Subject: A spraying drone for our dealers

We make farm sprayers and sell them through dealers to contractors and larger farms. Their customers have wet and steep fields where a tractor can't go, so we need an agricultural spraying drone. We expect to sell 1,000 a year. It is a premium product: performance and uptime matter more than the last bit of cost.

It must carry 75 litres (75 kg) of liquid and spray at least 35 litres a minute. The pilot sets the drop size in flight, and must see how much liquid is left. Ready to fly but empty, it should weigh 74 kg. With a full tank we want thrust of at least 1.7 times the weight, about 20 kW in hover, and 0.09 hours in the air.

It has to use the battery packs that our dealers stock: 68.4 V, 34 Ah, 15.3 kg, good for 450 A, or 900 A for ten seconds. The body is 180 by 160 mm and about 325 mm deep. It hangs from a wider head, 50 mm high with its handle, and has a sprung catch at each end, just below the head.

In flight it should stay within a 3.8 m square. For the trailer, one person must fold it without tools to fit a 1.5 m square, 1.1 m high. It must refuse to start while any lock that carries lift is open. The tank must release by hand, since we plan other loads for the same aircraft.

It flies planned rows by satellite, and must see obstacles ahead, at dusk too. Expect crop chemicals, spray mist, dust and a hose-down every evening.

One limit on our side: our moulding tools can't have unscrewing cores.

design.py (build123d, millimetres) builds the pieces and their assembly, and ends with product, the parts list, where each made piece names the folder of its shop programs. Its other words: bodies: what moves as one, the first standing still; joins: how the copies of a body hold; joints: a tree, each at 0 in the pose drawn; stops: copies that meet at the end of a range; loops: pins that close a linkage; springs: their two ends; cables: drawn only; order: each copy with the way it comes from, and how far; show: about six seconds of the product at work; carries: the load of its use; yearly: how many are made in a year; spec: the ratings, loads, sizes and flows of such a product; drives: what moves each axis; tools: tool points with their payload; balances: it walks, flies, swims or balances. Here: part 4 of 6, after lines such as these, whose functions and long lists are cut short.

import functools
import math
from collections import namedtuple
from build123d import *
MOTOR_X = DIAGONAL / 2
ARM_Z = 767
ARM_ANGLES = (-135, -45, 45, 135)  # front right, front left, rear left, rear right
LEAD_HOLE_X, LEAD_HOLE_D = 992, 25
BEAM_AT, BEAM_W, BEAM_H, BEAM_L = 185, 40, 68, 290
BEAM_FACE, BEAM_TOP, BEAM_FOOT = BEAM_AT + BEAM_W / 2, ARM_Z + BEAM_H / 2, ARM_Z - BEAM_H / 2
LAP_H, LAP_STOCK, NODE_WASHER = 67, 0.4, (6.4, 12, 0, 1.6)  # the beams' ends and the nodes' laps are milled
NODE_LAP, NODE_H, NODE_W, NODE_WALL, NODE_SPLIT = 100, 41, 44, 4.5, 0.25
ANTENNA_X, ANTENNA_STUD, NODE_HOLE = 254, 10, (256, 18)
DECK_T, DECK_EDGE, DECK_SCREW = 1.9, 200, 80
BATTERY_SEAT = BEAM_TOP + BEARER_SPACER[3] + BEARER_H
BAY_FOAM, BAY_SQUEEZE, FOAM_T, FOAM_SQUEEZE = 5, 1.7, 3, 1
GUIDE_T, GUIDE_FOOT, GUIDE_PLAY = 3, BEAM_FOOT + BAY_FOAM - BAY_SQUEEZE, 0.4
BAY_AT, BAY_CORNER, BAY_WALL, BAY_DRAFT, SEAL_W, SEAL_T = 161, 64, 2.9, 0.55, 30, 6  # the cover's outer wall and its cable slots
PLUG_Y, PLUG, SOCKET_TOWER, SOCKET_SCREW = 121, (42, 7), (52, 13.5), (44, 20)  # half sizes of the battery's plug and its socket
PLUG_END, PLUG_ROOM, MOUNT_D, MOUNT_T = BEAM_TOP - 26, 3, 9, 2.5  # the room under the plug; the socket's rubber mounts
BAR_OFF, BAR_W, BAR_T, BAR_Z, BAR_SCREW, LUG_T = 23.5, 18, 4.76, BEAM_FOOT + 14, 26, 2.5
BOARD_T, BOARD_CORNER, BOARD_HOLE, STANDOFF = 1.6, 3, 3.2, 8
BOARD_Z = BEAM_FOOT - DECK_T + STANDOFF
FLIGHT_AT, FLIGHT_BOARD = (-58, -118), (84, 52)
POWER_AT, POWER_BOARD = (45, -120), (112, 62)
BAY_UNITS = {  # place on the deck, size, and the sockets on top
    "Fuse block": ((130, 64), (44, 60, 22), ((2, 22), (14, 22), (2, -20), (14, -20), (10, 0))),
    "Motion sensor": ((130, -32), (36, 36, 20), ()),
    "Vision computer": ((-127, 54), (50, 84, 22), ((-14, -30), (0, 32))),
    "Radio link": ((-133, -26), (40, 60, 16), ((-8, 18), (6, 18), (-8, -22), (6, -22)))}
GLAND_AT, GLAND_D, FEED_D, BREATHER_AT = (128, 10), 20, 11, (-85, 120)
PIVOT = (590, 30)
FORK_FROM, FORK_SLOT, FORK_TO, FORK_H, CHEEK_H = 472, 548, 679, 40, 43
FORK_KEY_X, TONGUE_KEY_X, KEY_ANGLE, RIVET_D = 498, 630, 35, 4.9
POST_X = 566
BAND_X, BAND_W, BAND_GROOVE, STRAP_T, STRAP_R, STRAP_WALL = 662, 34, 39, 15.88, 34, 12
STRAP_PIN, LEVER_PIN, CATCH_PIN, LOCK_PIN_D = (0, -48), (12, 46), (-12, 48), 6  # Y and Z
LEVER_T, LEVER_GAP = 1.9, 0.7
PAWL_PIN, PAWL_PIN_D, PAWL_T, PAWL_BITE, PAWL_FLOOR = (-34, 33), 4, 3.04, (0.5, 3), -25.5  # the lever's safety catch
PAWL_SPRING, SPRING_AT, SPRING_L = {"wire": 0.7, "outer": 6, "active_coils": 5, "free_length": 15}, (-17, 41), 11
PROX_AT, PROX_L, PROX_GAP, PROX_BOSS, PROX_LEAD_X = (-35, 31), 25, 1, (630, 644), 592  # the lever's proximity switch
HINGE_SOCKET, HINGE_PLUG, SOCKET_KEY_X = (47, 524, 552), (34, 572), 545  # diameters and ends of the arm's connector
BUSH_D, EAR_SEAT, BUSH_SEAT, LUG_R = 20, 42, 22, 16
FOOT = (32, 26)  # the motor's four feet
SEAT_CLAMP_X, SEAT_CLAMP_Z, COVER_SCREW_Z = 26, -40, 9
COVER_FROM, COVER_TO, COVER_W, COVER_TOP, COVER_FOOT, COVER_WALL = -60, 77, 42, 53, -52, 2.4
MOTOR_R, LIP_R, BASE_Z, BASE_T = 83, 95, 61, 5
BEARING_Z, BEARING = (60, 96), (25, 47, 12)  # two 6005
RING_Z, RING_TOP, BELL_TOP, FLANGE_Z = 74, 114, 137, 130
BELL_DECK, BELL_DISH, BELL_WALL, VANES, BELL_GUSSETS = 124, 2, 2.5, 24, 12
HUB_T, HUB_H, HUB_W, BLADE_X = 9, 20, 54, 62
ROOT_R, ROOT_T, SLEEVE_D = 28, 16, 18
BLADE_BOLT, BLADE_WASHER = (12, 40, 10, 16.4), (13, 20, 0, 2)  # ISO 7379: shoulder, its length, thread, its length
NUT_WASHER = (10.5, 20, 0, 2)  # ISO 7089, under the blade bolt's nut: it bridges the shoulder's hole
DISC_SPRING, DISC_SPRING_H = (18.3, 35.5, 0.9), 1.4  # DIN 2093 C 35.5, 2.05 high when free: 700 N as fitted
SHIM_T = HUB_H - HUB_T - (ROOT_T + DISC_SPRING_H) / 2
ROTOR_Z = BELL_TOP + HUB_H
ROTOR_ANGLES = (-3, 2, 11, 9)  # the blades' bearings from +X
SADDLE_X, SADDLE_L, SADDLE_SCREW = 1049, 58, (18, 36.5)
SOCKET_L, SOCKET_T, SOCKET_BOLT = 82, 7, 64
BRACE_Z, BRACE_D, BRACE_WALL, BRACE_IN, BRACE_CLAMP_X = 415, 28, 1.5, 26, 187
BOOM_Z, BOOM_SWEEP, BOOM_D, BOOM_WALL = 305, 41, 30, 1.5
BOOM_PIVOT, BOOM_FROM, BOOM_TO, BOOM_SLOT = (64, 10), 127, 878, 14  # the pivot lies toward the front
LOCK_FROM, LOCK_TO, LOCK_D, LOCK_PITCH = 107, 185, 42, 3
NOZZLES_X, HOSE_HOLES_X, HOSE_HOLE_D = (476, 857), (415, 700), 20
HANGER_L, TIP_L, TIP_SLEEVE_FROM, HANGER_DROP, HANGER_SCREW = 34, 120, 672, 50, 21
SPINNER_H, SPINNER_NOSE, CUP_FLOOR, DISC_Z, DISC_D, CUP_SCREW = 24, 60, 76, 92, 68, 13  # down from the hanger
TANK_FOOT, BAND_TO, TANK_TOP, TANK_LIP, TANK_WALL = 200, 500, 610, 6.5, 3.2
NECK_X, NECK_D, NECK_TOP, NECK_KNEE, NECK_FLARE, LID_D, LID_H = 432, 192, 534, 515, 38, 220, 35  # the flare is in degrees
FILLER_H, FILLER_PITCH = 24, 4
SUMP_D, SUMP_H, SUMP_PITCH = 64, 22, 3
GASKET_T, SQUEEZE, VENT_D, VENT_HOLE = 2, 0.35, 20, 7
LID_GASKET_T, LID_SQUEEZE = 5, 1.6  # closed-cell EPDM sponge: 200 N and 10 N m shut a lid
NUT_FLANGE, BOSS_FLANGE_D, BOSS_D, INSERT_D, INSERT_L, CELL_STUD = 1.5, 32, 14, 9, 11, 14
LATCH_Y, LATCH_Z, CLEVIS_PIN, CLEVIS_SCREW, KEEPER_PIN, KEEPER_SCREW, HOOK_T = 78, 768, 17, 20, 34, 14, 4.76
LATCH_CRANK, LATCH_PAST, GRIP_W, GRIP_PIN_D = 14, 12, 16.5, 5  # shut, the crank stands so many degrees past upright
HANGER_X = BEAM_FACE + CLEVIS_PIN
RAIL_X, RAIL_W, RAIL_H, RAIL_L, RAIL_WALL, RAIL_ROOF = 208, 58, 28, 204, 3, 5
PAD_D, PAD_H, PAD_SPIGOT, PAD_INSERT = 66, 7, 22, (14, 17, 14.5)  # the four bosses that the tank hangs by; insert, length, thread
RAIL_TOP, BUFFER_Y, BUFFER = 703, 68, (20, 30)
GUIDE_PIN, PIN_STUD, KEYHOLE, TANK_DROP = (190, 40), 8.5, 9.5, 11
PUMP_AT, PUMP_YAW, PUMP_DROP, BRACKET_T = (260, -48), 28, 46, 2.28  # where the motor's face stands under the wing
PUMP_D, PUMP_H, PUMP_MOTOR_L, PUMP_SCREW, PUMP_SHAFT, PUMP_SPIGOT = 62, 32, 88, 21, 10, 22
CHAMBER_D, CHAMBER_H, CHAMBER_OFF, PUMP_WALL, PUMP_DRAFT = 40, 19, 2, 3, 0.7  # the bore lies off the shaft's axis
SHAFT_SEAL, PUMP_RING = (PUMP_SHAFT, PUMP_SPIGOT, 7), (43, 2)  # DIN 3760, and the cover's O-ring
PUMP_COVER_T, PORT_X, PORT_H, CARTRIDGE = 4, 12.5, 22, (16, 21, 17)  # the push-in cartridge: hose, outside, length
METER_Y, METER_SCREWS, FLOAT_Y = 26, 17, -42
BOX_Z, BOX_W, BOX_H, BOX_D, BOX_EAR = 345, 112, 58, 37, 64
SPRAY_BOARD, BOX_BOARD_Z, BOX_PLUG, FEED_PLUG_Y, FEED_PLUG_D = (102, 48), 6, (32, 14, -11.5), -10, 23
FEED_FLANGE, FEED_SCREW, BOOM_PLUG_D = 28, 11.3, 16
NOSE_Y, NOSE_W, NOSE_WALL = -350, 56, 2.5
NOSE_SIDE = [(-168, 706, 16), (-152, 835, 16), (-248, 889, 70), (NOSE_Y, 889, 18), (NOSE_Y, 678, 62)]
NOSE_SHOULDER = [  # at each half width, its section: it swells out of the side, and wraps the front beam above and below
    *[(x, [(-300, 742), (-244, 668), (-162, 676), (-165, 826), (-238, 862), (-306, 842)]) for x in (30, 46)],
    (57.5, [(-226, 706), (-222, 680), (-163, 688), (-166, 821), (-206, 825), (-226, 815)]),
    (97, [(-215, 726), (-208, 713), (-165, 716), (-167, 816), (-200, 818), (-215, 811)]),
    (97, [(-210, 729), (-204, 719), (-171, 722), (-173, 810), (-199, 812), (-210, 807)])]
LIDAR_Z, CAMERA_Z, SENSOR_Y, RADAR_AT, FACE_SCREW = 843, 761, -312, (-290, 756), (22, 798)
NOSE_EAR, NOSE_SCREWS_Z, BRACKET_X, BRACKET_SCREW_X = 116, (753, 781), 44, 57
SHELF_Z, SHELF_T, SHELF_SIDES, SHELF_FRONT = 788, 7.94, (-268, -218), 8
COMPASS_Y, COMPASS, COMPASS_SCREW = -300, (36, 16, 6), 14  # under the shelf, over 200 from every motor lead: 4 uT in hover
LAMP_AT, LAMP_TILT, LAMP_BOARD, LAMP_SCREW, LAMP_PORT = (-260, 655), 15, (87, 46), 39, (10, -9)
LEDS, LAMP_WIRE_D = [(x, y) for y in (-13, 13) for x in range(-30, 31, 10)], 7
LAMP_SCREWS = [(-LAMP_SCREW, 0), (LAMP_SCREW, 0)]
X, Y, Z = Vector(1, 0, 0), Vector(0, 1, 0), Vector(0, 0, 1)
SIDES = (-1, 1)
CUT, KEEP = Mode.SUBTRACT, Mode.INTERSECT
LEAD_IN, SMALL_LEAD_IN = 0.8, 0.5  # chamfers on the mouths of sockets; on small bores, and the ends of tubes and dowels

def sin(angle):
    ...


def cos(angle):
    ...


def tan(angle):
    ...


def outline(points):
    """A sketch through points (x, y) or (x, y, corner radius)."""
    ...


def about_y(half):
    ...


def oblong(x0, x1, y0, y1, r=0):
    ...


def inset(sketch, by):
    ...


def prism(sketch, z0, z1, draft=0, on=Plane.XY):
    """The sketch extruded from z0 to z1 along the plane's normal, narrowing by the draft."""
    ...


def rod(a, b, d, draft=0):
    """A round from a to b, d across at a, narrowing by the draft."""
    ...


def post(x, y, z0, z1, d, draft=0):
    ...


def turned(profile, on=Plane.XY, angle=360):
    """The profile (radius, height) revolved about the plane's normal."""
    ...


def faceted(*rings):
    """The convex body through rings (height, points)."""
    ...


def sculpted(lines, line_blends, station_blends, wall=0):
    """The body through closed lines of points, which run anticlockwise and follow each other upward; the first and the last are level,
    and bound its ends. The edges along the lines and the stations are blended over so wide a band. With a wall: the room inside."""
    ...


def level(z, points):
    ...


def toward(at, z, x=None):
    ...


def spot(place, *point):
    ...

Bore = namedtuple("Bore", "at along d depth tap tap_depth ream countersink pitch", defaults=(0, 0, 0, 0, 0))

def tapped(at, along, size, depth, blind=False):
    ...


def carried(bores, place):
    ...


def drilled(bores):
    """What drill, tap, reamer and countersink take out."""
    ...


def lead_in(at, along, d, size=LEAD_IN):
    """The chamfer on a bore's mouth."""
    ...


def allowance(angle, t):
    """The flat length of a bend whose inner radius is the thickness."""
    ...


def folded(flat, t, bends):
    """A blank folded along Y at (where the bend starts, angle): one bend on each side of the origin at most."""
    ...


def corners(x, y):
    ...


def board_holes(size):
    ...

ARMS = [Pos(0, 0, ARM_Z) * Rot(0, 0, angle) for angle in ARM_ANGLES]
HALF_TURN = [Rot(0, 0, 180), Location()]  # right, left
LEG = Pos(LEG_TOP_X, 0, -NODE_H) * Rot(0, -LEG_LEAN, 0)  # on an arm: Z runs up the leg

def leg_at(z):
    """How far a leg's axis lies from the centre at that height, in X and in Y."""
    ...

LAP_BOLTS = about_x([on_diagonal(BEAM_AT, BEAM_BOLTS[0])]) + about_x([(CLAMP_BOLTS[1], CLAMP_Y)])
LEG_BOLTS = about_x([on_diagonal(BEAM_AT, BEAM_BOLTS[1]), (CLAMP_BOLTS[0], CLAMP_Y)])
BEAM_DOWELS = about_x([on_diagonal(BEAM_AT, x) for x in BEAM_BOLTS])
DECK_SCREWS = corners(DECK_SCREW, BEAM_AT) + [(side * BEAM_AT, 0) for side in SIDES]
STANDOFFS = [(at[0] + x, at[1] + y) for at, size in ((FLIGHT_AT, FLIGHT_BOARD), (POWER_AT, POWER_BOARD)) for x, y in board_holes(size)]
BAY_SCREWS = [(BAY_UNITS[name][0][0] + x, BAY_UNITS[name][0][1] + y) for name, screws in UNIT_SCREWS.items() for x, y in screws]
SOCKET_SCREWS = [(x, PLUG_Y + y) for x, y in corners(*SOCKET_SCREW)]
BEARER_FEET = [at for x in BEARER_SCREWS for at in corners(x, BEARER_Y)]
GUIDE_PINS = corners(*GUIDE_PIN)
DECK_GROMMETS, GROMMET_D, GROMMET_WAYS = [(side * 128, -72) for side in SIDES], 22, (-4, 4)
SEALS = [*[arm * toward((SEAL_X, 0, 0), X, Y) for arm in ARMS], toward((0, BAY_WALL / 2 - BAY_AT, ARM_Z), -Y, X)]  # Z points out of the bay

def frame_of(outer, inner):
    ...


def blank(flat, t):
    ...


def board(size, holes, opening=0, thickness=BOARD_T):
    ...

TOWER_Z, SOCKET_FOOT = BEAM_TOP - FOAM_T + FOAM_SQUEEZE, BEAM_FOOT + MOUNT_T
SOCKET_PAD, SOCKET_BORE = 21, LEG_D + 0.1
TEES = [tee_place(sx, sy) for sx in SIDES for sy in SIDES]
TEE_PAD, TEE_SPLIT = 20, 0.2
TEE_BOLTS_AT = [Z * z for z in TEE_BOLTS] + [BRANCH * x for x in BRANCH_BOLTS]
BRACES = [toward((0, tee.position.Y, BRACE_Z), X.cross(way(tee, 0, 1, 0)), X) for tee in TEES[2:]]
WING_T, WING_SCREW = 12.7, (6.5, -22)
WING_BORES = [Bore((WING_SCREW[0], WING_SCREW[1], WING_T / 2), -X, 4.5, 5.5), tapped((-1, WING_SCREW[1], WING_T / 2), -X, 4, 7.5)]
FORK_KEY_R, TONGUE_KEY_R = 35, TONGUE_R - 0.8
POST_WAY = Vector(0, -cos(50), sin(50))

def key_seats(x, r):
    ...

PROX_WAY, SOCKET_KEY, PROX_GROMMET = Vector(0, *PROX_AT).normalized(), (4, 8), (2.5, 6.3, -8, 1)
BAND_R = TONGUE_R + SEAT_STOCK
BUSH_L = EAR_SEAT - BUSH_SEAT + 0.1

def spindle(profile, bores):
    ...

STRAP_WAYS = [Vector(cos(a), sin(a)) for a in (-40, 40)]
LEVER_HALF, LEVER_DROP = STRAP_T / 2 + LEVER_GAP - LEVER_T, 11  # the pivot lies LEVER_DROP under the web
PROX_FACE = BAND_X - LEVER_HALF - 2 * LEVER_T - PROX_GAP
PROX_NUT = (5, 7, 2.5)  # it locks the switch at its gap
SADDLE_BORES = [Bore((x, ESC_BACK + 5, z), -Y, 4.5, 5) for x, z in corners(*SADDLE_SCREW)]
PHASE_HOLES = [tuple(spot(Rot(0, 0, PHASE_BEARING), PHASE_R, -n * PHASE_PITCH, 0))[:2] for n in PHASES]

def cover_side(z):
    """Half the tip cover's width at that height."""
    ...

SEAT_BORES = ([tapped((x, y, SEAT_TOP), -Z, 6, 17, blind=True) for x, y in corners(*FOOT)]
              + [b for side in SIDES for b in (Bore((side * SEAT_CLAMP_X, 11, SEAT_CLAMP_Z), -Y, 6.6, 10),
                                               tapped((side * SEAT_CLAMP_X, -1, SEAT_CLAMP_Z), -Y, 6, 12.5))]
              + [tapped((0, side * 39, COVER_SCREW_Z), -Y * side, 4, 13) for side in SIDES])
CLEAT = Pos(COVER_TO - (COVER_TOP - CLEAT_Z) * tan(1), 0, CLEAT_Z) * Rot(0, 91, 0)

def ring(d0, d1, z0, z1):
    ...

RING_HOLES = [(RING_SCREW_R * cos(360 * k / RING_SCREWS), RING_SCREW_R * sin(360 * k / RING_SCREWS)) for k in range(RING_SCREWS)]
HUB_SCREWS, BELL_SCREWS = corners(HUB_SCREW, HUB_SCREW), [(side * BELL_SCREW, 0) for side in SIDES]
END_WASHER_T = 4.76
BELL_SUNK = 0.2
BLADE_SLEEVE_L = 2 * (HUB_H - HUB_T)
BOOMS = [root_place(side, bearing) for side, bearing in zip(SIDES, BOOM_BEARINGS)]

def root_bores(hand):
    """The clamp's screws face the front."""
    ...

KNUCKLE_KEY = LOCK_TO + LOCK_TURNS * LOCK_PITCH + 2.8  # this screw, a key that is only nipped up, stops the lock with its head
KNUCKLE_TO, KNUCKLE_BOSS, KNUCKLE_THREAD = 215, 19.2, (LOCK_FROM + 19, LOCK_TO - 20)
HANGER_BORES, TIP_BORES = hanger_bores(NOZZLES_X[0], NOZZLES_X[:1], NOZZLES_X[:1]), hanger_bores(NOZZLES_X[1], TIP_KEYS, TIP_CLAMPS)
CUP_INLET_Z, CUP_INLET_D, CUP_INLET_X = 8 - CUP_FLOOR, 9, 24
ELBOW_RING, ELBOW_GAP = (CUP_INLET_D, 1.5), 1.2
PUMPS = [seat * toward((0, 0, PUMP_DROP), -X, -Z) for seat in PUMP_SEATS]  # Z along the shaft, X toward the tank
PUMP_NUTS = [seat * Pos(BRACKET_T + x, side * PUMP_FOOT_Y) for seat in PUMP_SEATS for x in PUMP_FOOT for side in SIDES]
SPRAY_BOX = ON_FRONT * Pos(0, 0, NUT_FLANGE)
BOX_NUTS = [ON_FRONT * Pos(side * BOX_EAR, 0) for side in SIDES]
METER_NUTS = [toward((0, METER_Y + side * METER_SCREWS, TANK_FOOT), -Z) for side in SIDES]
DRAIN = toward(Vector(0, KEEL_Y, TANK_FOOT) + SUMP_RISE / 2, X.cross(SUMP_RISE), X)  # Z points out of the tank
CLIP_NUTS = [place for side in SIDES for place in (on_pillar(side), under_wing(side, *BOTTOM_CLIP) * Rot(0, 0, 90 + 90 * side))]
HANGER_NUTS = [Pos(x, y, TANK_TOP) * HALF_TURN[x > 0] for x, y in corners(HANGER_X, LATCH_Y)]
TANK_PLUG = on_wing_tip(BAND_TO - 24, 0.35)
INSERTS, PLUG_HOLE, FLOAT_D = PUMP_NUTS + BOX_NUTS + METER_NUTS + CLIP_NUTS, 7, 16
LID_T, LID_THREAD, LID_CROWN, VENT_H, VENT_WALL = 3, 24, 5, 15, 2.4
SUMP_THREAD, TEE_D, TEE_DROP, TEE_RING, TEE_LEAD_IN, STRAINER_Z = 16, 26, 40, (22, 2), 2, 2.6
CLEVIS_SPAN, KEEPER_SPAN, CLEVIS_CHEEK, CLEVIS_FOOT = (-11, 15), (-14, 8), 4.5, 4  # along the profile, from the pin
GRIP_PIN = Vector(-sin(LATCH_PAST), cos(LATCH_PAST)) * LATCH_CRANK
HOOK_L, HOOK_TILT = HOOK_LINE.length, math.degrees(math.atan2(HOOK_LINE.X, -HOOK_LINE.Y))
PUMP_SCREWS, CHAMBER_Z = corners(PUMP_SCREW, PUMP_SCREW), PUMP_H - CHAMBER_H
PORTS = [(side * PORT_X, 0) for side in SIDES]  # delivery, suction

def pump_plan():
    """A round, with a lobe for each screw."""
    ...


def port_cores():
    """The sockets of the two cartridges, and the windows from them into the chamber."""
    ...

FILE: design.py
def make_pump_cover():
    with BuildPart() as part:
        add([prism(pump_plan(), 0, PUMP_COVER_T, 2), *[post(x, y, 0, PORT_H, CARTRIDGE[1] + 5.8, 1) for x, y in PORTS]])
        add(faceted((PUMP_COVER_T - 1, corners(1.2, PUMP_D / 2 - 2)), (PUMP_COVER_T + 2, corners(1.15, PUMP_D / 2 - 2.2)), (PORT_H - 6, corners(0.9, 3))))
        add([*port_cores(), *[post(x, y, 0, PUMP_COVER_T, 4.5) for x, y in PUMP_SCREWS]], mode=CUT)
        add([lead_in((x, y, PORT_H), -Z, CARTRIDGE[1], SMALL_LEAD_IN) for x, y in PORTS], mode=CUT)
    return part.part


def make_port_cartridge():
    """Welded into the cover by ultrasound, on its land and under its flange; a collet grips the hose."""
    hose_d, outside, length = CARTRIDGE
    return spindle([(hose_d / 2 - 2, -length), (outside / 2 - 0.6, -length), (outside / 2, -3), (outside / 2, 0), (outside / 2 + 1, 0), (outside / 2 + 1, 1),
                    (hose_d / 2 + 1, 1), (hose_d / 2 + 1, 2.5), (outside / 2, 2.5), (outside / 2, 4), (hose_d / 2, 4), (hose_d / 2, 2 - length),
                    (hose_d / 2 - 2, 2 - length)], [])

BOX_WALL, PLUG_STUD, BOX_RIM, BOX_VENT = 2.2, 6, 3 + FOAM_T - FOAM_SQUEEZE, (24, -12)
BOX_POSTS = board_holes(SPRAY_BOARD)
PLUG_TURNS = [(side * BOX_PLUG[0], BOX_PLUG[1], turn) for side, turn in ((-1, 180), (1, 0), (0, -40))]  # pumps, sensors: place, and the lead's bearing
BOOM_PLUG_TURNS = [(side * BOX_PLUG[0], BOX_PLUG[2], side * 10 - 90) for side in SIDES]
FEED_SCREWS = [(x, FEED_PLUG_Y + y) for x, y in corners(FEED_SCREW, FEED_SCREW)]


def box_plan(grow=0):
    return oblong(-BOX_W / 2 - grow, BOX_W / 2 + grow, -BOX_H / 2 - grow, BOX_H / 2 + grow, 6 + grow)


def make_spray_box():
    """The base of the tank's hub: a plate with the board's posts and two ears."""
    with BuildPart() as part:
        add([prism(box_plan(), 0, 3, 2), prism(oblong(-BOX_EAR - 8, BOX_EAR + 8, -9, 9, 8), 0, 3, 2)])
        add([post(x, y, 3, BOX_BOARD_Z, 7.6, 2) for x, y in BOX_POSTS])
        add([post(side * BOX_EAR, 0, 0, 3, 5.6) for side in SIDES] + [post(x, y, 0, BOX_BOARD_Z, 3.3) for x, y in BOX_POSTS], mode=CUT)
        add([post(*BOX_VENT, 0, 3, 4), *[post(x, y, 0, 1.6, 6.2) for x, y in BOX_POSTS]], mode=CUT)
    return part.part


def box_gasket_flat():
    return frame_of(box_plan(), box_plan(-3.2))


def make_box_gasket():
    return blank(box_gasket_flat(), FOAM_T)


def make_spray_box_lid():
    with BuildPart() as part:
        add(prism(box_plan(), BOX_RIM, BOX_D + 3, 1.5))
        fillet(part.faces().sort_by(Axis.Z)[-1].edges(), 3)
        add(prism(box_plan(-BOX_WALL), BOX_RIM, BOX_D + 3 - BOX_WALL, 1.5), mode=CUT)
        add([post(x, y, BOX_D + 2, BOX_BOARD_Z + BOARD_T, 6.6, 0.6) for x, y in BOX_POSTS])
        add([post(x, y, BOX_BOARD_Z, BOX_BOARD_Z + 15, 2.45, 0.55) for x, y in BOX_POSTS], mode=CUT)
        add([post(x, y, BOX_D + 2, BOX_D - 7, 6.2, 1) for x, y in FEED_SCREWS])
        add([post(x, y, BOX_D + 3, BOX_D - 5.5, 2.4, 0.55) for x, y in FEED_SCREWS], mode=CUT)
        add([post(x, y, BOX_D, BOX_D + 4, d + 0.3) for d, places in ((FEED_PLUG_D, [(0, FEED_PLUG_Y)]), (12, PLUG_TURNS), (BOOM_PLUG_D, BOOM_PLUG_TURNS))
             for x, y, *_ in places], mode=CUT)
    return part.part


def make_spray_board():
    return board(SPRAY_BOARD, BOX_POSTS)


def angled_plug(d):
    with BuildPart() as part:
        add([post(0, 0, -PLUG_STUD, 0, d), post(0, 0, 0, 4, d + 6), post(0, 0, 4, d / 2 + 8, d + 1), rod((0, 0, 9), (15, 0, 9), d / 4 + 5)])
    return part.part


FEED_OUTLET, FEED_FLANGE_T = (24, 0, 13), 2.5


def make_feed_plug():
    """Four screws from outside clock its square flange and draw it on to its seal."""
    half = FEED_FLANGE / 2
    with BuildPart() as part:
        add([post(0, 0, -PLUG_STUD, 0, FEED_PLUG_D), prism(oblong(-half, half, -half, half, 2.5), 0, FEED_FLANGE_T), post(0, 0, FEED_FLANGE_T, 21, 22),
             rod((0, 0, FEED_OUTLET[2]), FEED_OUTLET, 15)])
        add([post(x, y, 0, FEED_FLANGE_T, 3.2) for x, y in corners(FEED_SCREW, FEED_SCREW)], mode=CUT)
    return part.part


# ---------------------------------------------------------------- nose
GRILLE_D, RADAR_FOOT, LAMP_ARM = 96, 60, (-266, -238)


@functools.cache
def nose_body(wall):
    """The left half's skin, or the room that lies a wall inside it."""
    side = inset(outline(NOSE_SIDE), wall) if wall else outline(NOSE_SIDE)
    shoulder = sculpted([level(x, section) for x, section in NOSE_SHOULDER], (6, 16, 8), (16, 12, 10, 8, 14, 12), wall)
    with BuildPart() as part:
        add(prism(side, -bool(wall), NOSE_W - wall, 1, Plane.YZ))
        fillet(part.faces().sort_by(Axis.X)[-1].edges(), 12 - wall)
        add(shoulder.moved(Plane.YZ.location))
    return part.part


def nose_windows():
    """For the sensors, the beam and the lamp's arm; all are open to the parting."""
    def window(x, low, high):
        return outline([(-1, low), (x, low + 1.5, 3), (x, high - 1.5, 3), (-1, high)])

    return [prism(window(36, 734, 876), -NOSE_Y - 12, -NOSE_Y + 1, on=Plane.XZ),
            prism(oblong(-BEAM_FACE - 1.2, -140, BEAM_FOOT - 9, BEAM_TOP + 9, 3), -1, NOSE_SHOULDER[-1][0] + 1, 0.6, Plane.YZ),
            prism(window(BRACKET_X + 6.5, LAMP_ARM[0] - 3, -140), 650, BEAM_FOOT - 4)]


NOSE_EAR_T = 4
NOSE_BORES = [Bore((NOSE_EAR, -BEAM_FACE - NOSE_EAR_T, z), Y, 5.5, 6) for z in NOSE_SCREWS_Z]


def nose_casting(hole):
    with BuildPart() as part:
        add(nose_body(0))
        add(prism(oblong(-BEAM_FACE - NOSE_EAR_T - 0.3, -BEAM_FACE, 742, 792, 1), NOSE_SHOULDER[-1][0] - 4, NOSE_EAR + 8, 0.5, Plane.YZ))
        add([nose_body(NOSE_WALL), *nose_windows(), rod((NOSE_W - 5, *RADAR_AT), (NOSE_W + 1, *RADAR_AT), hole)], mode=CUT)
    return part.part


def make_nose_left():
    with BuildPart() as part:
        add(nose_casting(RADAR_FOOT + 1))
        add(drilled(NOSE_BORES), mode=CUT)
    return part.part


def make_nose_right():
    with BuildPart() as part:
        add(nose_casting(GRILLE_D - 16))
        add(drilled(NOSE_BORES), mode=CUT)
        mirror(about=Plane.YZ, mode=Mode.REPLACE)
    return part.part


def make_nose_grille():
    with BuildPart() as part:
        add([post(0, 0, 0, 2.2, GRILLE_D - 4, 15), post(0, 0, 0, -NOSE_WALL, GRILLE_D - 16.1)])
        add(post(0, 0, -NOSE_WALL, 0, GRILLE_D - 20), mode=CUT)
        add([prism(oblong(-math.sqrt(36 ** 2 - (abs(y) + 2) ** 2), math.sqrt(36 ** 2 - (abs(y) + 2) ** 2), y - 2, y + 2, 1.5), 0, 2.2)
             for y in range(-28, 29, 8)], mode=CUT)
    return part.part


FACE_W, FACE_T, FACE_TOP, FACE_CHIN = 42, 2.5, 884, 692


def nose_wrap(grow):
    return prism(inset(outline(NOSE_SIDE), -grow), -50, 50, on=Plane.YZ)


def face_plan():
    return prism(oblong(-FACE_W, FACE_W, FACE_CHIN, FACE_TOP, 12), 300, 360, 1.5, Plane.XZ)


def make_nose_face():
    """The dark panel round the lidar and the camera; it holds both shells' front edges."""
    with BuildPart() as part:
        add(nose_wrap(FACE_T + 0.05))
        add(nose_wrap(0.05), mode=CUT)
        add(face_plan(), mode=KEEP)
        add([rod((0, NOSE_Y - 1, z), (0, NOSE_Y - 7, z), d, 15) for z, d in ((LIDAR_Z, 62), (CAMERA_Z, 42))])
        add([rod((side * FACE_SCREW[0], NOSE_Y - 1, FACE_SCREW[1]), (side * FACE_SCREW[0], SENSOR_Y, FACE_SCREW[1]), 12.4, 1) for side in SIDES])
        add([rod((0, NOSE_Y - 8, z), (0, NOSE_Y + 1, z), d, 1) for z, d in ((LIDAR_Z, 53), (CAMERA_Z, 33))], mode=CUT)
        for side in SIDES:
            at = Vector(side * FACE_SCREW[0], 0, FACE_SCREW[1])
            add([rod(at + Y * (NOSE_Y - 4), at + Y * (SENSOR_Y - 2.5), 8.2, 1), rod(at + Y * (SENSOR_Y - 3), at + Y * SENSOR_Y, 3.4)], mode=CUT)
    return part.part


# The bracket's blank: X runs to the rear, Y is the height, and the underside faces the aircraft's right.
BRACKET_MID = -260
BRACKET = toward((BRACKET_X, BRACKET_MID, 0), X, Y)
BRACKET_BENDS = [(SENSOR_Y + 2 * BRACKET_T - BRACKET_MID, -90), (-BEAM_FACE - 2 * BRACKET_T - BRACKET_MID, 90)]
LIDAR_SCREWS = [(side * 20, LIDAR_Z) for side in SIDES]
CAMERA_SCREWS = [(side * 13, CAMERA_Z) for side in SIDES]
RADAR_HOLE = (RADAR_AT[0] + 6, RADAR_AT[1])
RADAR_SCREWS = [(RADAR_HOLE[0], RADAR_HOLE[1] + side * 20) for side in SIDES]
LAMP = Pos(0, *LAMP_AT) * Rot(90 + LAMP_TILT, 0, 0)  # Z along the beam of light
LAMP_PORTS = [(side * LAMP_PORT[0], LAMP_PORT[1]) for side in SIDES]


def bracket_front(x):
    """Where a point of the front flange lies in the blank."""
    return BRACKET_BENDS[0][0] - allowance(90, BRACKET_T) - (BRACKET_X - BRACKET_T - x)


def bracket_rear(x):
    return BRACKET_BENDS[1][0] + allowance(90, BRACKET_T) + (x - BRACKET_X - 2 * BRACKET_T)


def web_flat(ahead, holes):
    """What bracket and stay share: the foot on the beam, the lamp's arm and the shelf's screws."""
    rear, (a0, a1) = bracket_rear(BRACKET_SCREW_X + 8), [y - BRACKET_MID for y in LAMP_ARM]
    ports = [spot(LAMP, 0, *port) for port in LAMP_PORTS]
    with BuildSketch() as flat:
        add(outline([*ahead, (rear, 794, 4), (rear, 740, 4), (a1, 740, 6), (a1, 632, 6), (a0, 632, 6), (a0, 722, 6)]))
        for x, y, d in [*holes, *[(bracket_rear(BRACKET_SCREW_X), z, 5.5) for z in NOSE_SCREWS_Z], *[(p.Y - BRACKET_MID, p.Z, 4.5) for p in ports],
                        *[(y - BRACKET_MID, SHELF_Z, 4.5) for y in SHELF_SIDES]]:
            with Locations((x, y)):
                Circle(d / 2, mode=CUT)
    return flat.sketch


def nose_bracket_flat():
    front = bracket_front(-32)
    return web_flat([(-36, 722, 6), (-40, 738, 3), (front, 738, 5), (front, 868, 5), (0, 868, 10), (19, 794, 6)],
                    [(bracket_front(x), z, 3.4) for x, z in LIDAR_SCREWS + CAMERA_SCREWS] + [(bracket_front(0), z, 12) for z in (LIDAR_Z, CAMERA_Z)]
                    + [(bracket_front(side * SHELF_FRONT), SHELF_Z, 4.5) for side in SIDES] + [(y - BRACKET_MID, z, 5.5) for y, z in RADAR_SCREWS]
                    + [(RADAR_HOLE[0] - BRACKET_MID, RADAR_HOLE[1], 14)])


NOSE_BRACKET_BORES = carried([Bore((side * FACE_SCREW[0], SENSOR_Y, FACE_SCREW[1]), Y, 2.3, 4) for side in SIDES], BRACKET.inverse())


def make_nose_bracket():
    with BuildPart() as part:
        add(folded(nose_bracket_flat(), BRACKET_T, BRACKET_BENDS))
        add(drilled(NOSE_BRACKET_BORES), mode=CUT)
    return part.part


STAY, STAY_BENDS = toward((-BRACKET_X - BRACKET_T, BRACKET_MID, 0), X, Y), [(BRACKET_BENDS[1][0], -90)]


def nose_stay_flat():
    return web_flat([(-15, 780, 10), (-15, 794, 4)], [])


def make_nose_stay():
    """With the bracket and the shelf it makes a box, which keeps the sensors' first mode above the blades' beat."""
    with BuildPart() as part:
        add(folded(nose_stay_flat(), BRACKET_T, STAY_BENDS))
    return part.part


SENSOR_BACK = SENSOR_Y + BRACKET_T
SHELF_BORES = ([tapped((side * BRACKET_X, y, SHELF_T / 2), -X * side, 4, 12, blind=True) for side in SIDES for y in SHELF_SIDES]
               + [tapped((side * SHELF_FRONT, SENSOR_BACK, SHELF_T / 2), Y, 4, 12, blind=True) for side in SIDES])
COMPASS_BORES = [tapped((side * COMPASS_SCREW, COMPASS_Y, 0), Z, 3, SHELF_T + 1) for side in SIDES]


def nose_shelf_flat():
    rear, half = -BEAM_FACE - 3, BRACKET_X
    return frame_of(outline(about_y([(half - 3, SENSOR_BACK), (half, SENSOR_BACK + 3), (half, rear, 3)])),
                    oblong(18 - half, half - 18, SENSOR_BACK + 18, rear - 16, 16))


def make_nose_shelf():
    with BuildPart() as part:
        extrude(nose_shelf_flat(), SHELF_T)
        add(drilled(SHELF_BORES + COMPASS_BORES), mode=CUT)
    return part.part


def make_compass():
    w, l, h = COMPASS
    with BuildPart() as part:
        add([prism(oblong(-w / 2, w / 2, -l / 2, l / 2, 3), 0, h), rod((0, 0, h / 2), (0, -l / 2 - 4, h / 2), 5)])
        add([post(side * COMPASS_SCREW, 0, 0, h, 3.3) for side in SIDES], mode=CUT)
    return part.part


def sensor(half, depth, head, screws):
    """Z points ahead from the bracket's face."""
    with BuildPart() as part:
        add([prism(oblong(-half, half, -half, half, 8), 0, depth), turned([(0, depth), *head])])
        add([post(x, 0, 0, 8, 3) for x, _ in screws], mode=CUT)
    return part.part


def make_lidar():
    return sensor(29, 30, [(26, 30), (26, 70, 25), (0, 70)], LIDAR_SCREWS)


def make_camera():
    return sensor(19, 30, [(16, 30), (16, 48, 3), (9, 48), (8, 53, 4), (0, 54)], CAMERA_SCREWS)


def make_radar():
    """A drum whose foot passes through the shell."""
    gap = NOSE_W + 0.5 - BRACKET_X - BRACKET_T
    with BuildPart() as part:
        add(turned([(0, 0), (RADAR_FOOT / 2, 0), (RADAR_FOOT / 2, gap), (40, gap), (40, gap + 1), (49, gap + 10, 4), (49, gap + 112, 16),
                    (0, gap + 112)]).moved(Pos(-6, 0)))
        add([post(0, side * 20, 0, 10, 5) for side in SIDES], mode=CUT)
    return part.part


def lamp_section():
    half = LAMP_BOARD[1] / 2 + 1
    fins = [p for y, w in ((half - 1.2, 1.2), (17, 1), (LAMP_PORT[0], 4), (3, 1))
            for p in ((y + w, -4), (y + w, -22 if w < 2 else -14, 0.8), (y - w, -22 if w < 2 else -14, 0.8), (y - w, -4))]
    return outline(about_y([(half, 0), *fins[1:]]))


LAMP_END = BRACKET_X
LAMP_BORES = ([tapped((side * LAMP_END, *port), -X * side, 4, 9, blind=True) for side in SIDES for port in LAMP_PORTS]
              + [tapped((side * LAMP_SCREW, 0, 0), -Z, 3, 5.2) for side in SIDES] + [Bore((0, 0, 0), -Z, LAMP_WIRE_D, 23)])


def make_lamp_sink():
    with BuildPart() as part:
        add(prism(lamp_section(), -LAMP_END, LAMP_END, on=Plane.YZ))
        add(drilled(LAMP_BORES), mode=CUT)
    return part.part


def make_lamp_seal():
    """A split bung round the lamp's lead."""
    return ring(4, LAMP_WIRE_D + 0.8, -4, 0)


def make_thermal_pad():
    return board(LAMP_BOARD, LAMP_SCREWS, LAMP_WIRE_D, PAD_T)


def make_lamp_board():
    return board(LAMP_BOARD, LAMP_SCREWS, LAMP_WIRE_D)


LENS_H, PAD_T = 8, 0.5


def lens_plan(grow=0):
    return oblong(-LAMP_BOARD[0] / 2 - grow, LAMP_BOARD[0] / 2 + grow, -LAMP_BOARD[1] / 2 - grow, LAMP_BOARD[1] / 2 + grow, 4 + grow)


def make_lamp_lens():
    with BuildPart() as part:
        add(prism(lens_plan(), 0, LENS_H, 2))
        add(prism(lens_plan(-1.6), 0, LENS_H - 2, 2), mode=CUT)
        add([post(side * LAMP_SCREW, 0, LENS_H - 1, 0, 7, 2) for side in SIDES])
        add([turned([(0, LENS_H), (4.6, LENS_H), (2.4, LENS_H + 1.5, 3), (0, LENS_H + 1.5)]).moved(Pos(x, y)) for x, y in LEDS])
        add([post(side * LAMP_SCREW, 0, 0, LENS_H, 3.4, 0.6) for side in SIDES], mode=CUT)
    return part.part


# ---------------------------------------------------------------- standard parts
def hexagon(flats):
    return outline([(flats / 2 / cos(30) * cos(a), flats / 2 / cos(30) * sin(a)) for a in range(0, 360, 60)])


@functools.cache
def screw(kind, d, length):
    head, key = {3: (5.5, 2.5), 4: (7, 3), 5: (8.5, 4), 6: (10, 5), 8: (13, 6), 10: (16, 8), 12: (18, 10)}.get(d, (1.9 * d, 0.5 * d))
    dome = (0.95 if d < 6 else 0.875) * d
    profile, top = {"cap": ([(d / 2, 0), (head / 2, 0), (head / 2, 0.9 * d), (0.45 * head, d)], d),
                    "button": ([(d / 2, 0), (dome, 0), (dome, 0.08 * d), (0.9 * dome, 0.22 * d), (0.4 * d, 0.55 * d)], 0.55 * d),
                    "tapping": ([(d / 2, 0), (head / 2, 0), (head / 2, 0.48 * d), (0.62 * d, 0.83 * d)], 0.83 * d)}[kind]
    tip = [(0.1 * d, -length), (d / 2, 0.8 * d - length)] if kind == "tapping" else [(0.38 * d, -length), (d / 2, 0.12 * d - length)]
    with BuildPart() as part:
        add(turned([(0, -length), *tip, *profile, (0, top)]))
        add(prism(hexagon(key if kind == "cap" else 0.6 * d), top, top - 0.45 * d), mode=CUT)
    return part.part


@functools.cache
def lock_nut(d):
    flats, body, height = {4: (7, 3.2, 5), 5: (8, 4.7, 6.2), 6: (10, 5.2, 7), 10: (16, 8.4, 11.4), 12: (18, 10.8, 14)}[d]
    with BuildPart() as part:
        add([prism(hexagon(flats), 0, body), post(0, 0, body, height, 0.94 * flats, 15)])
        add(post(0, 0, 0, height, d), mode=CUT)
    return part.part


def flange_nut():
    with BuildPart() as part:
        add([turned([(0, 0), (6.6, 0), (7.1, 0.3), (7.1, 1.1), (4.5, 2), (0, 2)]), prism(hexagon(10), 0, 5.7), post(0, 0, 5.7, 7.3, 9.4, 15)])
        add(post(0, 0, 0, 7.3, 6), mode=CUT)
    return part.part


def sunk_screw(d, length):
    with BuildPart() as part:
        add(turned([(0, -length), (0.4 * d, -length), (d / 2, 0.1 * d - length), (d / 2, -0.62 * d), (1.12 * d, 0), (0, 0)]))
        add(prism(hexagon(0.6 * d), 0, -0.44 * d), mode=CUT)
    return part.part


def o_ring(bore, cord):
    with BuildPart() as part:
        Torus((bore + cord) / 2, cord / 2)
    return part.part


def set_screw(d, length):
    with BuildPart() as part:
        add(turned([(0, -length), (0.4 * d, -length), (d / 2, 0.1 * d - length), (d / 2, 0), (0, 0)]))
        add(prism(hexagon(d / 2), 0, -0.39 * length), mode=CUT)
    return part.part


def dowel(d, length):
    return spindle([(0, 0), (d / 2 - 0.3, 0), (d / 2, 0.6), (d / 2, length - 0.6), (d / 2 - 0.3, length), (0, length)], [])


# ---------------------------------------------------------------- where the copies stand
def each(frames, *places):
    return [frame * place for frame in frames for place in places or [Location()]]


def at_points(points, z, flip=False):
    return [Pos(x, y, z) * Rot(180 * flip, 0, 0) for x, y in points]


def heads(bores):
    """Screws in the mouths of these holes."""
    return [toward(b.at, -Vector(b.along)) for b in bores]


def across_pads(points, half, side):
    return [toward(Vector(at) + Y * side * half, Y * side) for at in points]


def along_x(x, y=0, z=0):
    return Pos(x, y, z) * Plane.YZ.location


FLIP, HERE = Rot(180, 0, 0), Location()
MOTORS = each(ARMS, Pos(MOTOR_X, 0))
ROTORS = [motor * Rot(0, 0, bearing - angle) for motor, bearing, angle in zip(MOTORS, ROTOR_ANGLES, ARM_ANGLES)]
BLADE_PIVOTS = each(ROTORS, *[turn * Pos(BLADE_X, 0, ROTOR_Z) for turn in HALF_TURN])
BLADE_ROOTS = each(BLADE_PIVOTS, Pos(0, 0, DISC_SPRING_H / 2))
LEGS = each(ARMS, LEG)
WINGS = [along_x(side * BRACE_CLAMP_X - WING_T / 2, -leg_at(BRACE_Z), BRACE_Z) for side in SIDES]
ATOMIZERS = each(BOOMS, Pos(NOZZLES_X[0], 0, -HANGER_DROP), Pos(NOZZLES_X[1], 0, -HANGER_DROP) * Rot(0, 0, 180))
FILLERS = [Pos(side * NECK_X, 0, NECK_TOP) for side in SIDES]
LIDS = each(FILLERS, Pos(0, 0, FILLER_H + LID_GASKET_T - LID_SQUEEZE))
VENTS = each(LIDS, Pos(0, 0, LID_CROWN + LID_T) * Rot(0, 0, -BOOM_SWEEP))
SUMP = DRAIN * Pos(0, 0, SUMP_H + GASKET_T - SQUEEZE) * FLIP
METER = Pos(0, METER_Y, TANK_FOOT - NUT_FLANGE)
HEADS = each(PUMPS, Pos(0, 0, BRACKET_T))
PUMP_PORTS = each(HEADS, *at_points(PORTS, PUMP_H + PORT_H))
LATCHES = each(HALF_TURN, *[Pos(HANGER_X, side * LATCH_Y, LATCH_Z) * Plane.XZ.location for side in SIDES])
HOOKS = each(LATCHES, Pos(GRIP_PIN) * Rot(0, 0, HOOK_TILT))
CLEVISES = each(LATCHES, toward((-CLEVIS_PIN, 0, 0), X, Z))
KEEPERS = each(LATCHES, toward((0, RAIL_TOP - LATCH_Z, 0), Y, Z))
CLEVIS_SCREWS, KEEPER_SCREWS = [at_points([(side * x, 0) for side in SIDES], CLEVIS_FOOT) for x in (CLEVIS_SCREW, KEEPER_SCREW)]
BARS = [Pos(0, PLUG_Y + side * BAR_OFF, BAR_Z + BAR_T) for side in SIDES]  # plus, minus
LUGS = each(BARS, *[turn * Pos(BAR_SCREW, 0) for turn in HALF_TURN])
PLUGS, BOOM_PLUGS = [[SPRAY_BOX * Pos(x, y, BOX_D + 3) * Rot(0, 0, turn) for x, y, turn in places] for places in (PLUG_TURNS, BOOM_PLUG_TURNS)]
FEED_PLUG = SPRAY_BOX * Pos(0, FEED_PLUG_Y, BOX_D + 3) * Rot(0, 0, -90)
GLAND, CLIPS = Pos(*GLAND_AT, BEAM_FOOT - DECK_T), each(CLIP_NUTS, Pos(0, 0, NUT_FLANGE))
CONNECTOR_X, CONNECTOR_Z, CONNECTOR = -84, (-36, 12), (17, 26)
UNDER_SHELF = Pos(0, COMPASS_Y, SHELF_Z - SHELF_T / 2) * FLIP
SET_SCREW = (6, 12)

AT = {
    "Side beam": each(HALF_TURN, Pos(BEAM_AT, 0, ARM_Z) * Rot(0, 0, -90)),
    "Front beam": [Pos(0, -BEAM_AT, ARM_Z) * Rot(0, 0, 180)],
    "Rear beam": [Pos(0, BEAM_AT, ARM_Z)],
    "Node half": each(ARMS, HERE, FLIP),
    "Beam dowel": each(ARMS, *at_points(BEAM_DOWELS, 0)),
    "Node washer": each(ARMS, *at_points(LAP_BOLTS, NODE_H)) + each(ARMS, *at_points(LEG_BOLTS, NODE_H)),
    "Node bolt": each(ARMS, *at_points(LAP_BOLTS, NODE_H + NODE_WASHER[3])),
    "Leg bolt": each(ARMS, *at_points(LEG_BOLTS, NODE_H + NODE_WASHER[3])),
    "Node nut": each(ARMS, *at_points(LAP_BOLTS, -NODE_H, True)),
    "Leg nut": each(ARMS, *at_points(LEG_BOLTS, -NODE_H - SOCKET_T, True)),
    "Deck": [Pos(0, 0, BEAM_FOOT - DECK_T)],
    "Deck screw": at_points(DECK_SCREWS, BEAM_FOOT - DECK_T, True),
    "Grommet": at_points(DECK_GROMMETS, BEAM_FOOT - DECK_T),
    "Beam grommet": [toward((0, -BEAM_FACE, ARM_Z), Y)],
    "Standoff": at_points(STANDOFFS, BEAM_FOOT - DECK_T),
    "Flight board": [Pos(*FLIGHT_AT, BOARD_Z)],
    "Power board": [Pos(*POWER_AT, BOARD_Z)],
    "Board screw": at_points(STANDOFFS, BOARD_Z + BOARD_T),
    **{name: [Pos(*at, BEAM_FOOT)] for name, (at, _, _) in BAY_UNITS.items()},
    "Module screw": at_points(BAY_SCREWS, BEAM_FOOT - DECK_T, True),
    "Feed gland": [GLAND],
    "Gland nut": [GLAND * Pos(0, 0, DECK_T)],
    "Breather": [Pos(*BREATHER_AT, BEAM_FOOT), SPRAY_BOX * Pos(*BOX_VENT, 3)],
    "Battery socket": [Pos(0, PLUG_Y)],
    **dict.fromkeys(("Socket mount", "Mount sleeve"), at_points(SOCKET_SCREWS, BEAM_FOOT - DECK_T)),
    "Socket screw": at_points(SOCKET_SCREWS, BEAM_FOOT - DECK_T - MOUNT_T - 1, True),
    "Bus bar": each(BARS, Pos(0, 0, -BAR_T)),
    "Cable lug": LUGS,
    "Feed lug": BARS,
    "Terminal screw": each(LUGS + BARS, Pos(0, 0, LUG_T)),
    "Bay gasket": [Pos(0, 0, BEAM_FOOT)],
    "Sleeve gasket": [Pos(0, 0, BEAM_FOOT)],
    "Socket gasket": [Pos(0, PLUG_Y, TOWER_Z)],
    "Front arm seal": each(SEALS[:2], Pos(0, 0, -SEAL_T / 2)),
    "Rear arm seal": each(SEALS[2:4], Pos(0, 0, -SEAL_T / 2)),
    "Nose seal": each(SEALS[4:], Pos(0, 0, -SEAL_T / 2)),
    "Battery guide": [HERE],
    "Guide screw": at_points(DECK_SCREWS, BEAM_TOP + GUIDE_T),
    "Bearer spacer": at_points(BEARER_FEET, BEAM_TOP),
    "Battery bearer": HALF_TURN,
    "Bearer screw": at_points(BEARER_FEET, BATTERY_SEAT),
    "Battery": [HERE],
    "Battery catch": HALF_TURN,
    "RTK antenna": each(ARMS[:2], Pos(ANTENNA_X, 0, NODE_H)),

    "Leg socket": LEGS,
    "Skid": HALF_TURN,
    "Tee shell": TEES,
    "Tee cap": TEES,
    "Brace": BRACES,
    "Socket bolt": each(LEGS, *across_pads([(0, 0, -SOCKET_BOLT)], SOCKET_PAD, 1)),
    "Socket nut": each(LEGS, *across_pads([(0, 0, -SOCKET_BOLT)], SOCKET_PAD, -1)),
    "Tee bolt": [tee * p for tee, side in zip(TEES, (-1, 1, 1, -1)) for p in across_pads(TEE_BOLTS_AT, TEE_PAD, side)],
    "Tee nut": [tee * p for tee, side in zip(TEES, (-1, 1, 1, -1)) for p in across_pads(TEE_BOLTS_AT, TEE_PAD, -side)],
    "Brace clamp": WINGS,
    "Brace clamp screw": each(WINGS, *heads(WING_BORES[:1])),

    "Stub tube": ARMS,
    "Hinge fork": ARMS,
    "Fork rivet": each(ARMS, *heads(key_seats(FORK_KEY_X, FORK_KEY_R))),
    "Strap post": each(ARMS, toward(X * POST_X + POST_WAY * (FORK_H - 0.2), POST_WAY)),
    "Strap pin": each(ARMS, along_x(BAND_X - 16, *STRAP_PIN)),
    "Catch pin": each(ARMS, along_x(BAND_X - 11, *CATCH_PIN)),
    "Pawl spring": each(ARMS, toward((BAND_X, *SPRING_AT), -Y)),
    "Lock pawl": each(ARMS, along_x(BAND_X - PAWL_T / 2, *PAWL_PIN)),
    "Pawl pin": each(ARMS, along_x(BAND_X - 6, *PAWL_PIN)),
    **dict.fromkeys(("Hinge socket", "Hinge plug"), each(ARMS, along_x(0))),
    "Socket key": each(ARMS, toward((SOCKET_KEY_X, HINGE_SOCKET[0] / 2 - 1.5 + SOCKET_KEY[1], 0), Y)),
    "Lock strap": each(ARMS, along_x(BAND_X - STRAP_T / 2)),
    "Lock sensor": each(ARMS, along_x(PROX_FACE, *PROX_AT)),
    "Sensor nut": each(ARMS, along_x(PROX_BOSS[0] - (PROX_AT[0] + PROX_NUT[1] / 2) * tan(1) - PROX_NUT[2], *PROX_AT)),
    "Sensor grommet": each(ARMS, toward(X * PROX_LEAD_X + PROX_WAY * FORK_H, PROX_WAY)),
    "Strap screw": each(ARMS, *[along_x(BAND_X) * toward(out * (BAND_R + SET_SCREW[1]), out) for out in STRAP_WAYS]),
    "Lever pin": each(ARMS, along_x(BAND_X - 11, *LEVER_PIN)),
    "Lever spring": each(ARMS, *[along_x(BAND_X + side * (STRAP_T + LEVER_GAP) / 2 - 0.25, *LEVER_PIN) for side in SIDES]),
    "Lock lever": each(ARMS, Pos(BAND_X, LEVER_PIN[0], LEVER_PIN[1] + LEVER_DROP + LEVER_T) * FLIP),
    "Hinge tongue": ARMS,
    "Tongue rivet": each(ARMS, *heads(key_seats(TONGUE_KEY_X, TONGUE_KEY_R))),
    "Pivot bush": each(ARMS, *[Pos(*PIVOT) * turn * Pos(0, 0, BUSH_SEAT) for turn in (HERE, FLIP)]),

    "Pivot screw": each(ARMS, *[Pos(*PIVOT) * turn * Pos(0, 0, BUSH_SEAT + BUSH_L + 2) for turn in (HERE, FLIP)]),
    "Arm tube": ARMS,
    "Arm grommet": each(ARMS, Pos(LEAD_HOLE_X, 0) * Rot(-90, 0, 0)),
    "Speed controller": ARMS,
    **dict.fromkeys(("Navigation light", "Light lens"), ARMS),
    "Controller saddle": each(ARMS, Pos(SADDLE_X, 0)),
    "Saddle screw": each(ARMS, *[Pos(SADDLE_X, 0) * p for p in heads(SADDLE_BORES)]),
    "Motor seat": MOTORS,
    "Seat screw": each(MOTORS, *heads(SEAT_BORES[4:8:2])),
    "Tip cover": MOTORS,
    "Cover screw": each(MOTORS, *[toward((0, side * (cover_side(COVER_SCREW_Z) - 0.3), COVER_SCREW_Z), Y * side) for side in SIDES]),
    "Tip cleat": each(MOTORS, CLEAT),
    "Cleat screw": each(MOTORS, CLEAT * Pos(0, 0, -COVER_WALL) * FLIP),
    "Motor base": MOTORS,
    "Motor screw": each(MOTORS, *at_points(corners(*FOOT), BASE_Z + BASE_T)),
    "Phase grommet": each(MOTORS, *at_points(PHASE_HOLES, BASE_Z)),
    "Motor stator": MOTORS,
    "Bearing outer ring": each(MOTORS, *[Pos(0, 0, z) for z in BEARING_Z]),
    "Bearing spacer": each(MOTORS, Pos(0, 0, BEARING_Z[0] + BEARING[2])),
    "Inner spacer": each(MOTORS, Pos(0, 0, BEARING_Z[0] + BEARING[2])),
    "Circlip": each(MOTORS, Pos(0, 0, BEARING_Z[0])),
    "Bearing inner ring": each(MOTORS, *[Pos(0, 0, z) for z in BEARING_Z]),
    "Motor shaft": ROTORS,
    "End washer": each(ROTORS, Pos(0, 0, BEARING_Z[0] - END_WASHER_T)),
    "Shaft screw": each(ROTORS, Pos(0, 0, BEARING_Z[0] - END_WASHER_T) * FLIP),
    "Motor magnet ring": ROTORS,
    "Motor bell": ROTORS,
    "Ring screw": each(ROTORS, *at_points(RING_HOLES, BELL_DECK)),
    "Bell screw": each(ROTORS, *at_points(BELL_SCREWS, BELL_TOP - BELL_SUNK)),
    "Hub clamp": each(ROTORS, Pos(0, 0, BELL_TOP), Pos(0, 0, BELL_TOP + 2 * HUB_H) * FLIP),
    "Hub screw": each(ROTORS, *at_points(HUB_SCREWS, BELL_TOP + 2 * HUB_H)),
    "Blade washer": each(BLADE_PIVOTS, Pos(0, 0, HUB_H)),
    "Blade bolt": each(BLADE_PIVOTS, Pos(0, 0, HUB_H + BLADE_WASHER[3])),
    "Disc spring": each(BLADE_PIVOTS, Pos(0, 0, HUB_T - HUB_H)),
    "Blade nut washer": each(BLADE_PIVOTS, Pos(0, 0, -HUB_H) * FLIP),
    "Blade nut": each(BLADE_PIVOTS, Pos(0, 0, -HUB_H - NUT_WASHER[3]) * FLIP),
    "Blade sleeve": each(BLADE_PIVOTS, Pos(0, 0, -BLADE_SLEEVE_L / 2)),
    "Blade friction washer": each(BLADE_ROOTS, Pos(0, 0, -ROOT_T / 2 - SHIM_T), Pos(0, 0, ROOT_T / 2)),
    **dict.fromkeys(("Blade spar CCW", "Rotor blade CCW"), BLADE_ROOTS[0:2] + BLADE_ROOTS[4:6]),
    **dict.fromkeys(("Blade spar CW", "Rotor blade CW"), BLADE_ROOTS[2:4] + BLADE_ROOTS[6:8]),

    "Boom root right": BOOMS[:1],
    "Boom root left": BOOMS[1:],
    "Root screw": [boom * head for boom, side in zip(BOOMS, SIDES) for head in heads(root_bores(-side)[2::2])],
    "Boom pivot": [boom * head for boom, side in zip(BOOMS, SIDES) for head in heads(root_bores(-side)[:2])],
    "Boom knuckle": [BOOMS[0], BOOMS[1] * FLIP],
    "Knuckle screw": each(BOOMS, Pos(KNUCKLE_KEY, 0, KNUCKLE_BOSS)),
    "Boom lock": each(BOOMS, along_x(LOCK_FROM)),
    "Boom tube": BOOMS,
    "Boom ferrule": BOOMS,
    "Boom grommet": each(BOOMS, *[Pos(x, 0) for x in HOSE_HOLES_X]),
    "Nozzle hanger": BOOMS,
    "Hanger grommet": BOOMS,
    "Tip hanger": BOOMS,
    "Hanger key": each(BOOMS, *heads([b for b in HANGER_BORES + TIP_BORES if b.tap == 3])),
    "Hanger screw": each(BOOMS, *heads([b for b in HANGER_BORES + TIP_BORES if b.d == 4.5])),
    "Boom plug": each(BOOMS, along_x(BOOM_TO)),
    "Atomizer motor": ATOMIZERS,
    "Atomizer screw": each(ATOMIZERS, *at_points([(0, side * HANGER_SCREW) for side in SIDES], 4)),
    "Cup gasket": each(ATOMIZERS, Pos(0, 0, -SPINNER_H)),
    "Atomizer cup": ATOMIZERS,
    "Cup screw": each(ATOMIZERS, *at_points([(0, side * CUP_SCREW) for side in SIDES], -CUP_FLOOR - 2.4, True)),
    "Nozzle elbow": each(ATOMIZERS, Pos(CUP_INLET_X, 0, CUP_INLET_Z)),
    "Elbow ring": each(ATOMIZERS, along_x(CUP_INLET_X + ELBOW_GAP / 2, 0, CUP_INLET_Z)),
    "Atomizer shaft": ATOMIZERS,
    "Atomizer disc": each(ATOMIZERS, Pos(0, 0, -DISC_Z)),
    "Disc screw": each(ATOMIZERS, Pos(0, 0, -DISC_Z - 2) * FLIP),

    "Tank": [HERE],
    "Filler neck": FILLERS,
    "Sump neck": [DRAIN],
    **dict.fromkeys(("Tank boss", "Tank insert"), INSERTS),
    **dict.fromkeys(("Hanger boss", "Hanger insert"), HANGER_NUTS),
    "Tank plug": [TANK_PLUG],
    "Tank lid": LIDS,
    "Lid gasket": LIDS,
    "Lid vent": VENTS,
    "Vent valve": each(VENTS, Pos(0, 0, VENT_H)),
    "Sump cap": [SUMP],
    "Sump gasket": [SUMP],
    "Sump tee": [SUMP],
    "Tee ring": [SUMP * Pos(0, 0, -3.5)],
    "Strainer": [SUMP * Pos(0, 0, STRAINER_Z)],
    "Level switch": [Pos(0, FLOAT_Y, TANK_FOOT) * FLIP],
    "Flow meter": [METER],
    "Tank screw": each(METER_NUTS, Pos(0, 0, NUT_FLANGE + 4)) + each(BOX_NUTS, Pos(0, 0, NUT_FLANGE + 3))
    + each(PUMP_NUTS, Pos(0, 0, NUT_FLANGE + BRACKET_T)) + each(CLIPS, Pos(0, 0, 2)),
    "Cable clip": CLIPS,
    "Load cell": each(HANGER_NUTS, Pos(0, 0, PAD_H)),
    "Hanger rail": each(HALF_TURN, Pos(RAIL_X, 0, RAIL_TOP - RAIL_H / 2) * Rot(0, 0, -90)),
    "Cell screw": at_points(corners(HANGER_X, LATCH_Y), RAIL_TOP - RAIL_H + RAIL_WALL),
    "Guide pin": at_points(GUIDE_PINS, RAIL_TOP),
    "Tank buffer": at_points(corners(GUIDE_PIN[0], BUFFER_Y), RAIL_TOP),
    "Latch clevis": CLEVISES,
    "Latch keeper": KEEPERS,
    "Clevis screw": each(CLEVISES, *CLEVIS_SCREWS) + each(KEEPERS, *KEEPER_SCREWS),
    "Clevis pin": each(CLEVISES, along_x(-13, 0, CLEVIS_PIN)),
    "Keeper pin": each(KEEPERS, along_x(-8, 0, KEEPER_PIN)),
    "Latch spring": each(LATCHES, *[Pos(0, 0, side * (GRIP_W + LEVER_GAP) / 2 - 0.25) for side in SIDES]),
    "Latch hook": each(HOOKS, Pos(0, 0, -HOOK_T / 2)),
    "Latch grip": LATCHES,
    "Grip pin": each(HOOKS, Pos(0, 0, -8)),
    "Pump bracket": PUMPS,
    "Pump motor": PUMPS,
    "Pump housing": HEADS,
    "Pump shaft": HEADS,
    "Shaft seal": each(HEADS, Pos(0, 0, CHAMBER_Z - PUMP_WALL - SHAFT_SEAL[2])),
    "Pump impeller": each(HEADS, Pos(0, 0, CHAMBER_Z)),
    "Pump ring": each(HEADS, Pos(0, CHAMBER_OFF, PUMP_H - 0.375 * PUMP_RING[1])),
    "Pump cover": each(HEADS, Pos(0, 0, PUMP_H)),
    "Port cartridge": PUMP_PORTS,
    "Pump screw": each(HEADS, *at_points(PUMP_SCREWS, PUMP_H + PUMP_COVER_T)),
    "Spray box": [SPRAY_BOX],
    "Spray board": [SPRAY_BOX * Pos(0, 0, BOX_BOARD_Z)],
    "Box gasket": [SPRAY_BOX * Pos(0, 0, 3)],
    "Spray box lid": [SPRAY_BOX],
    "Box screw": each([SPRAY_BOX], *at_points(BOX_POSTS, 1.6, True)),
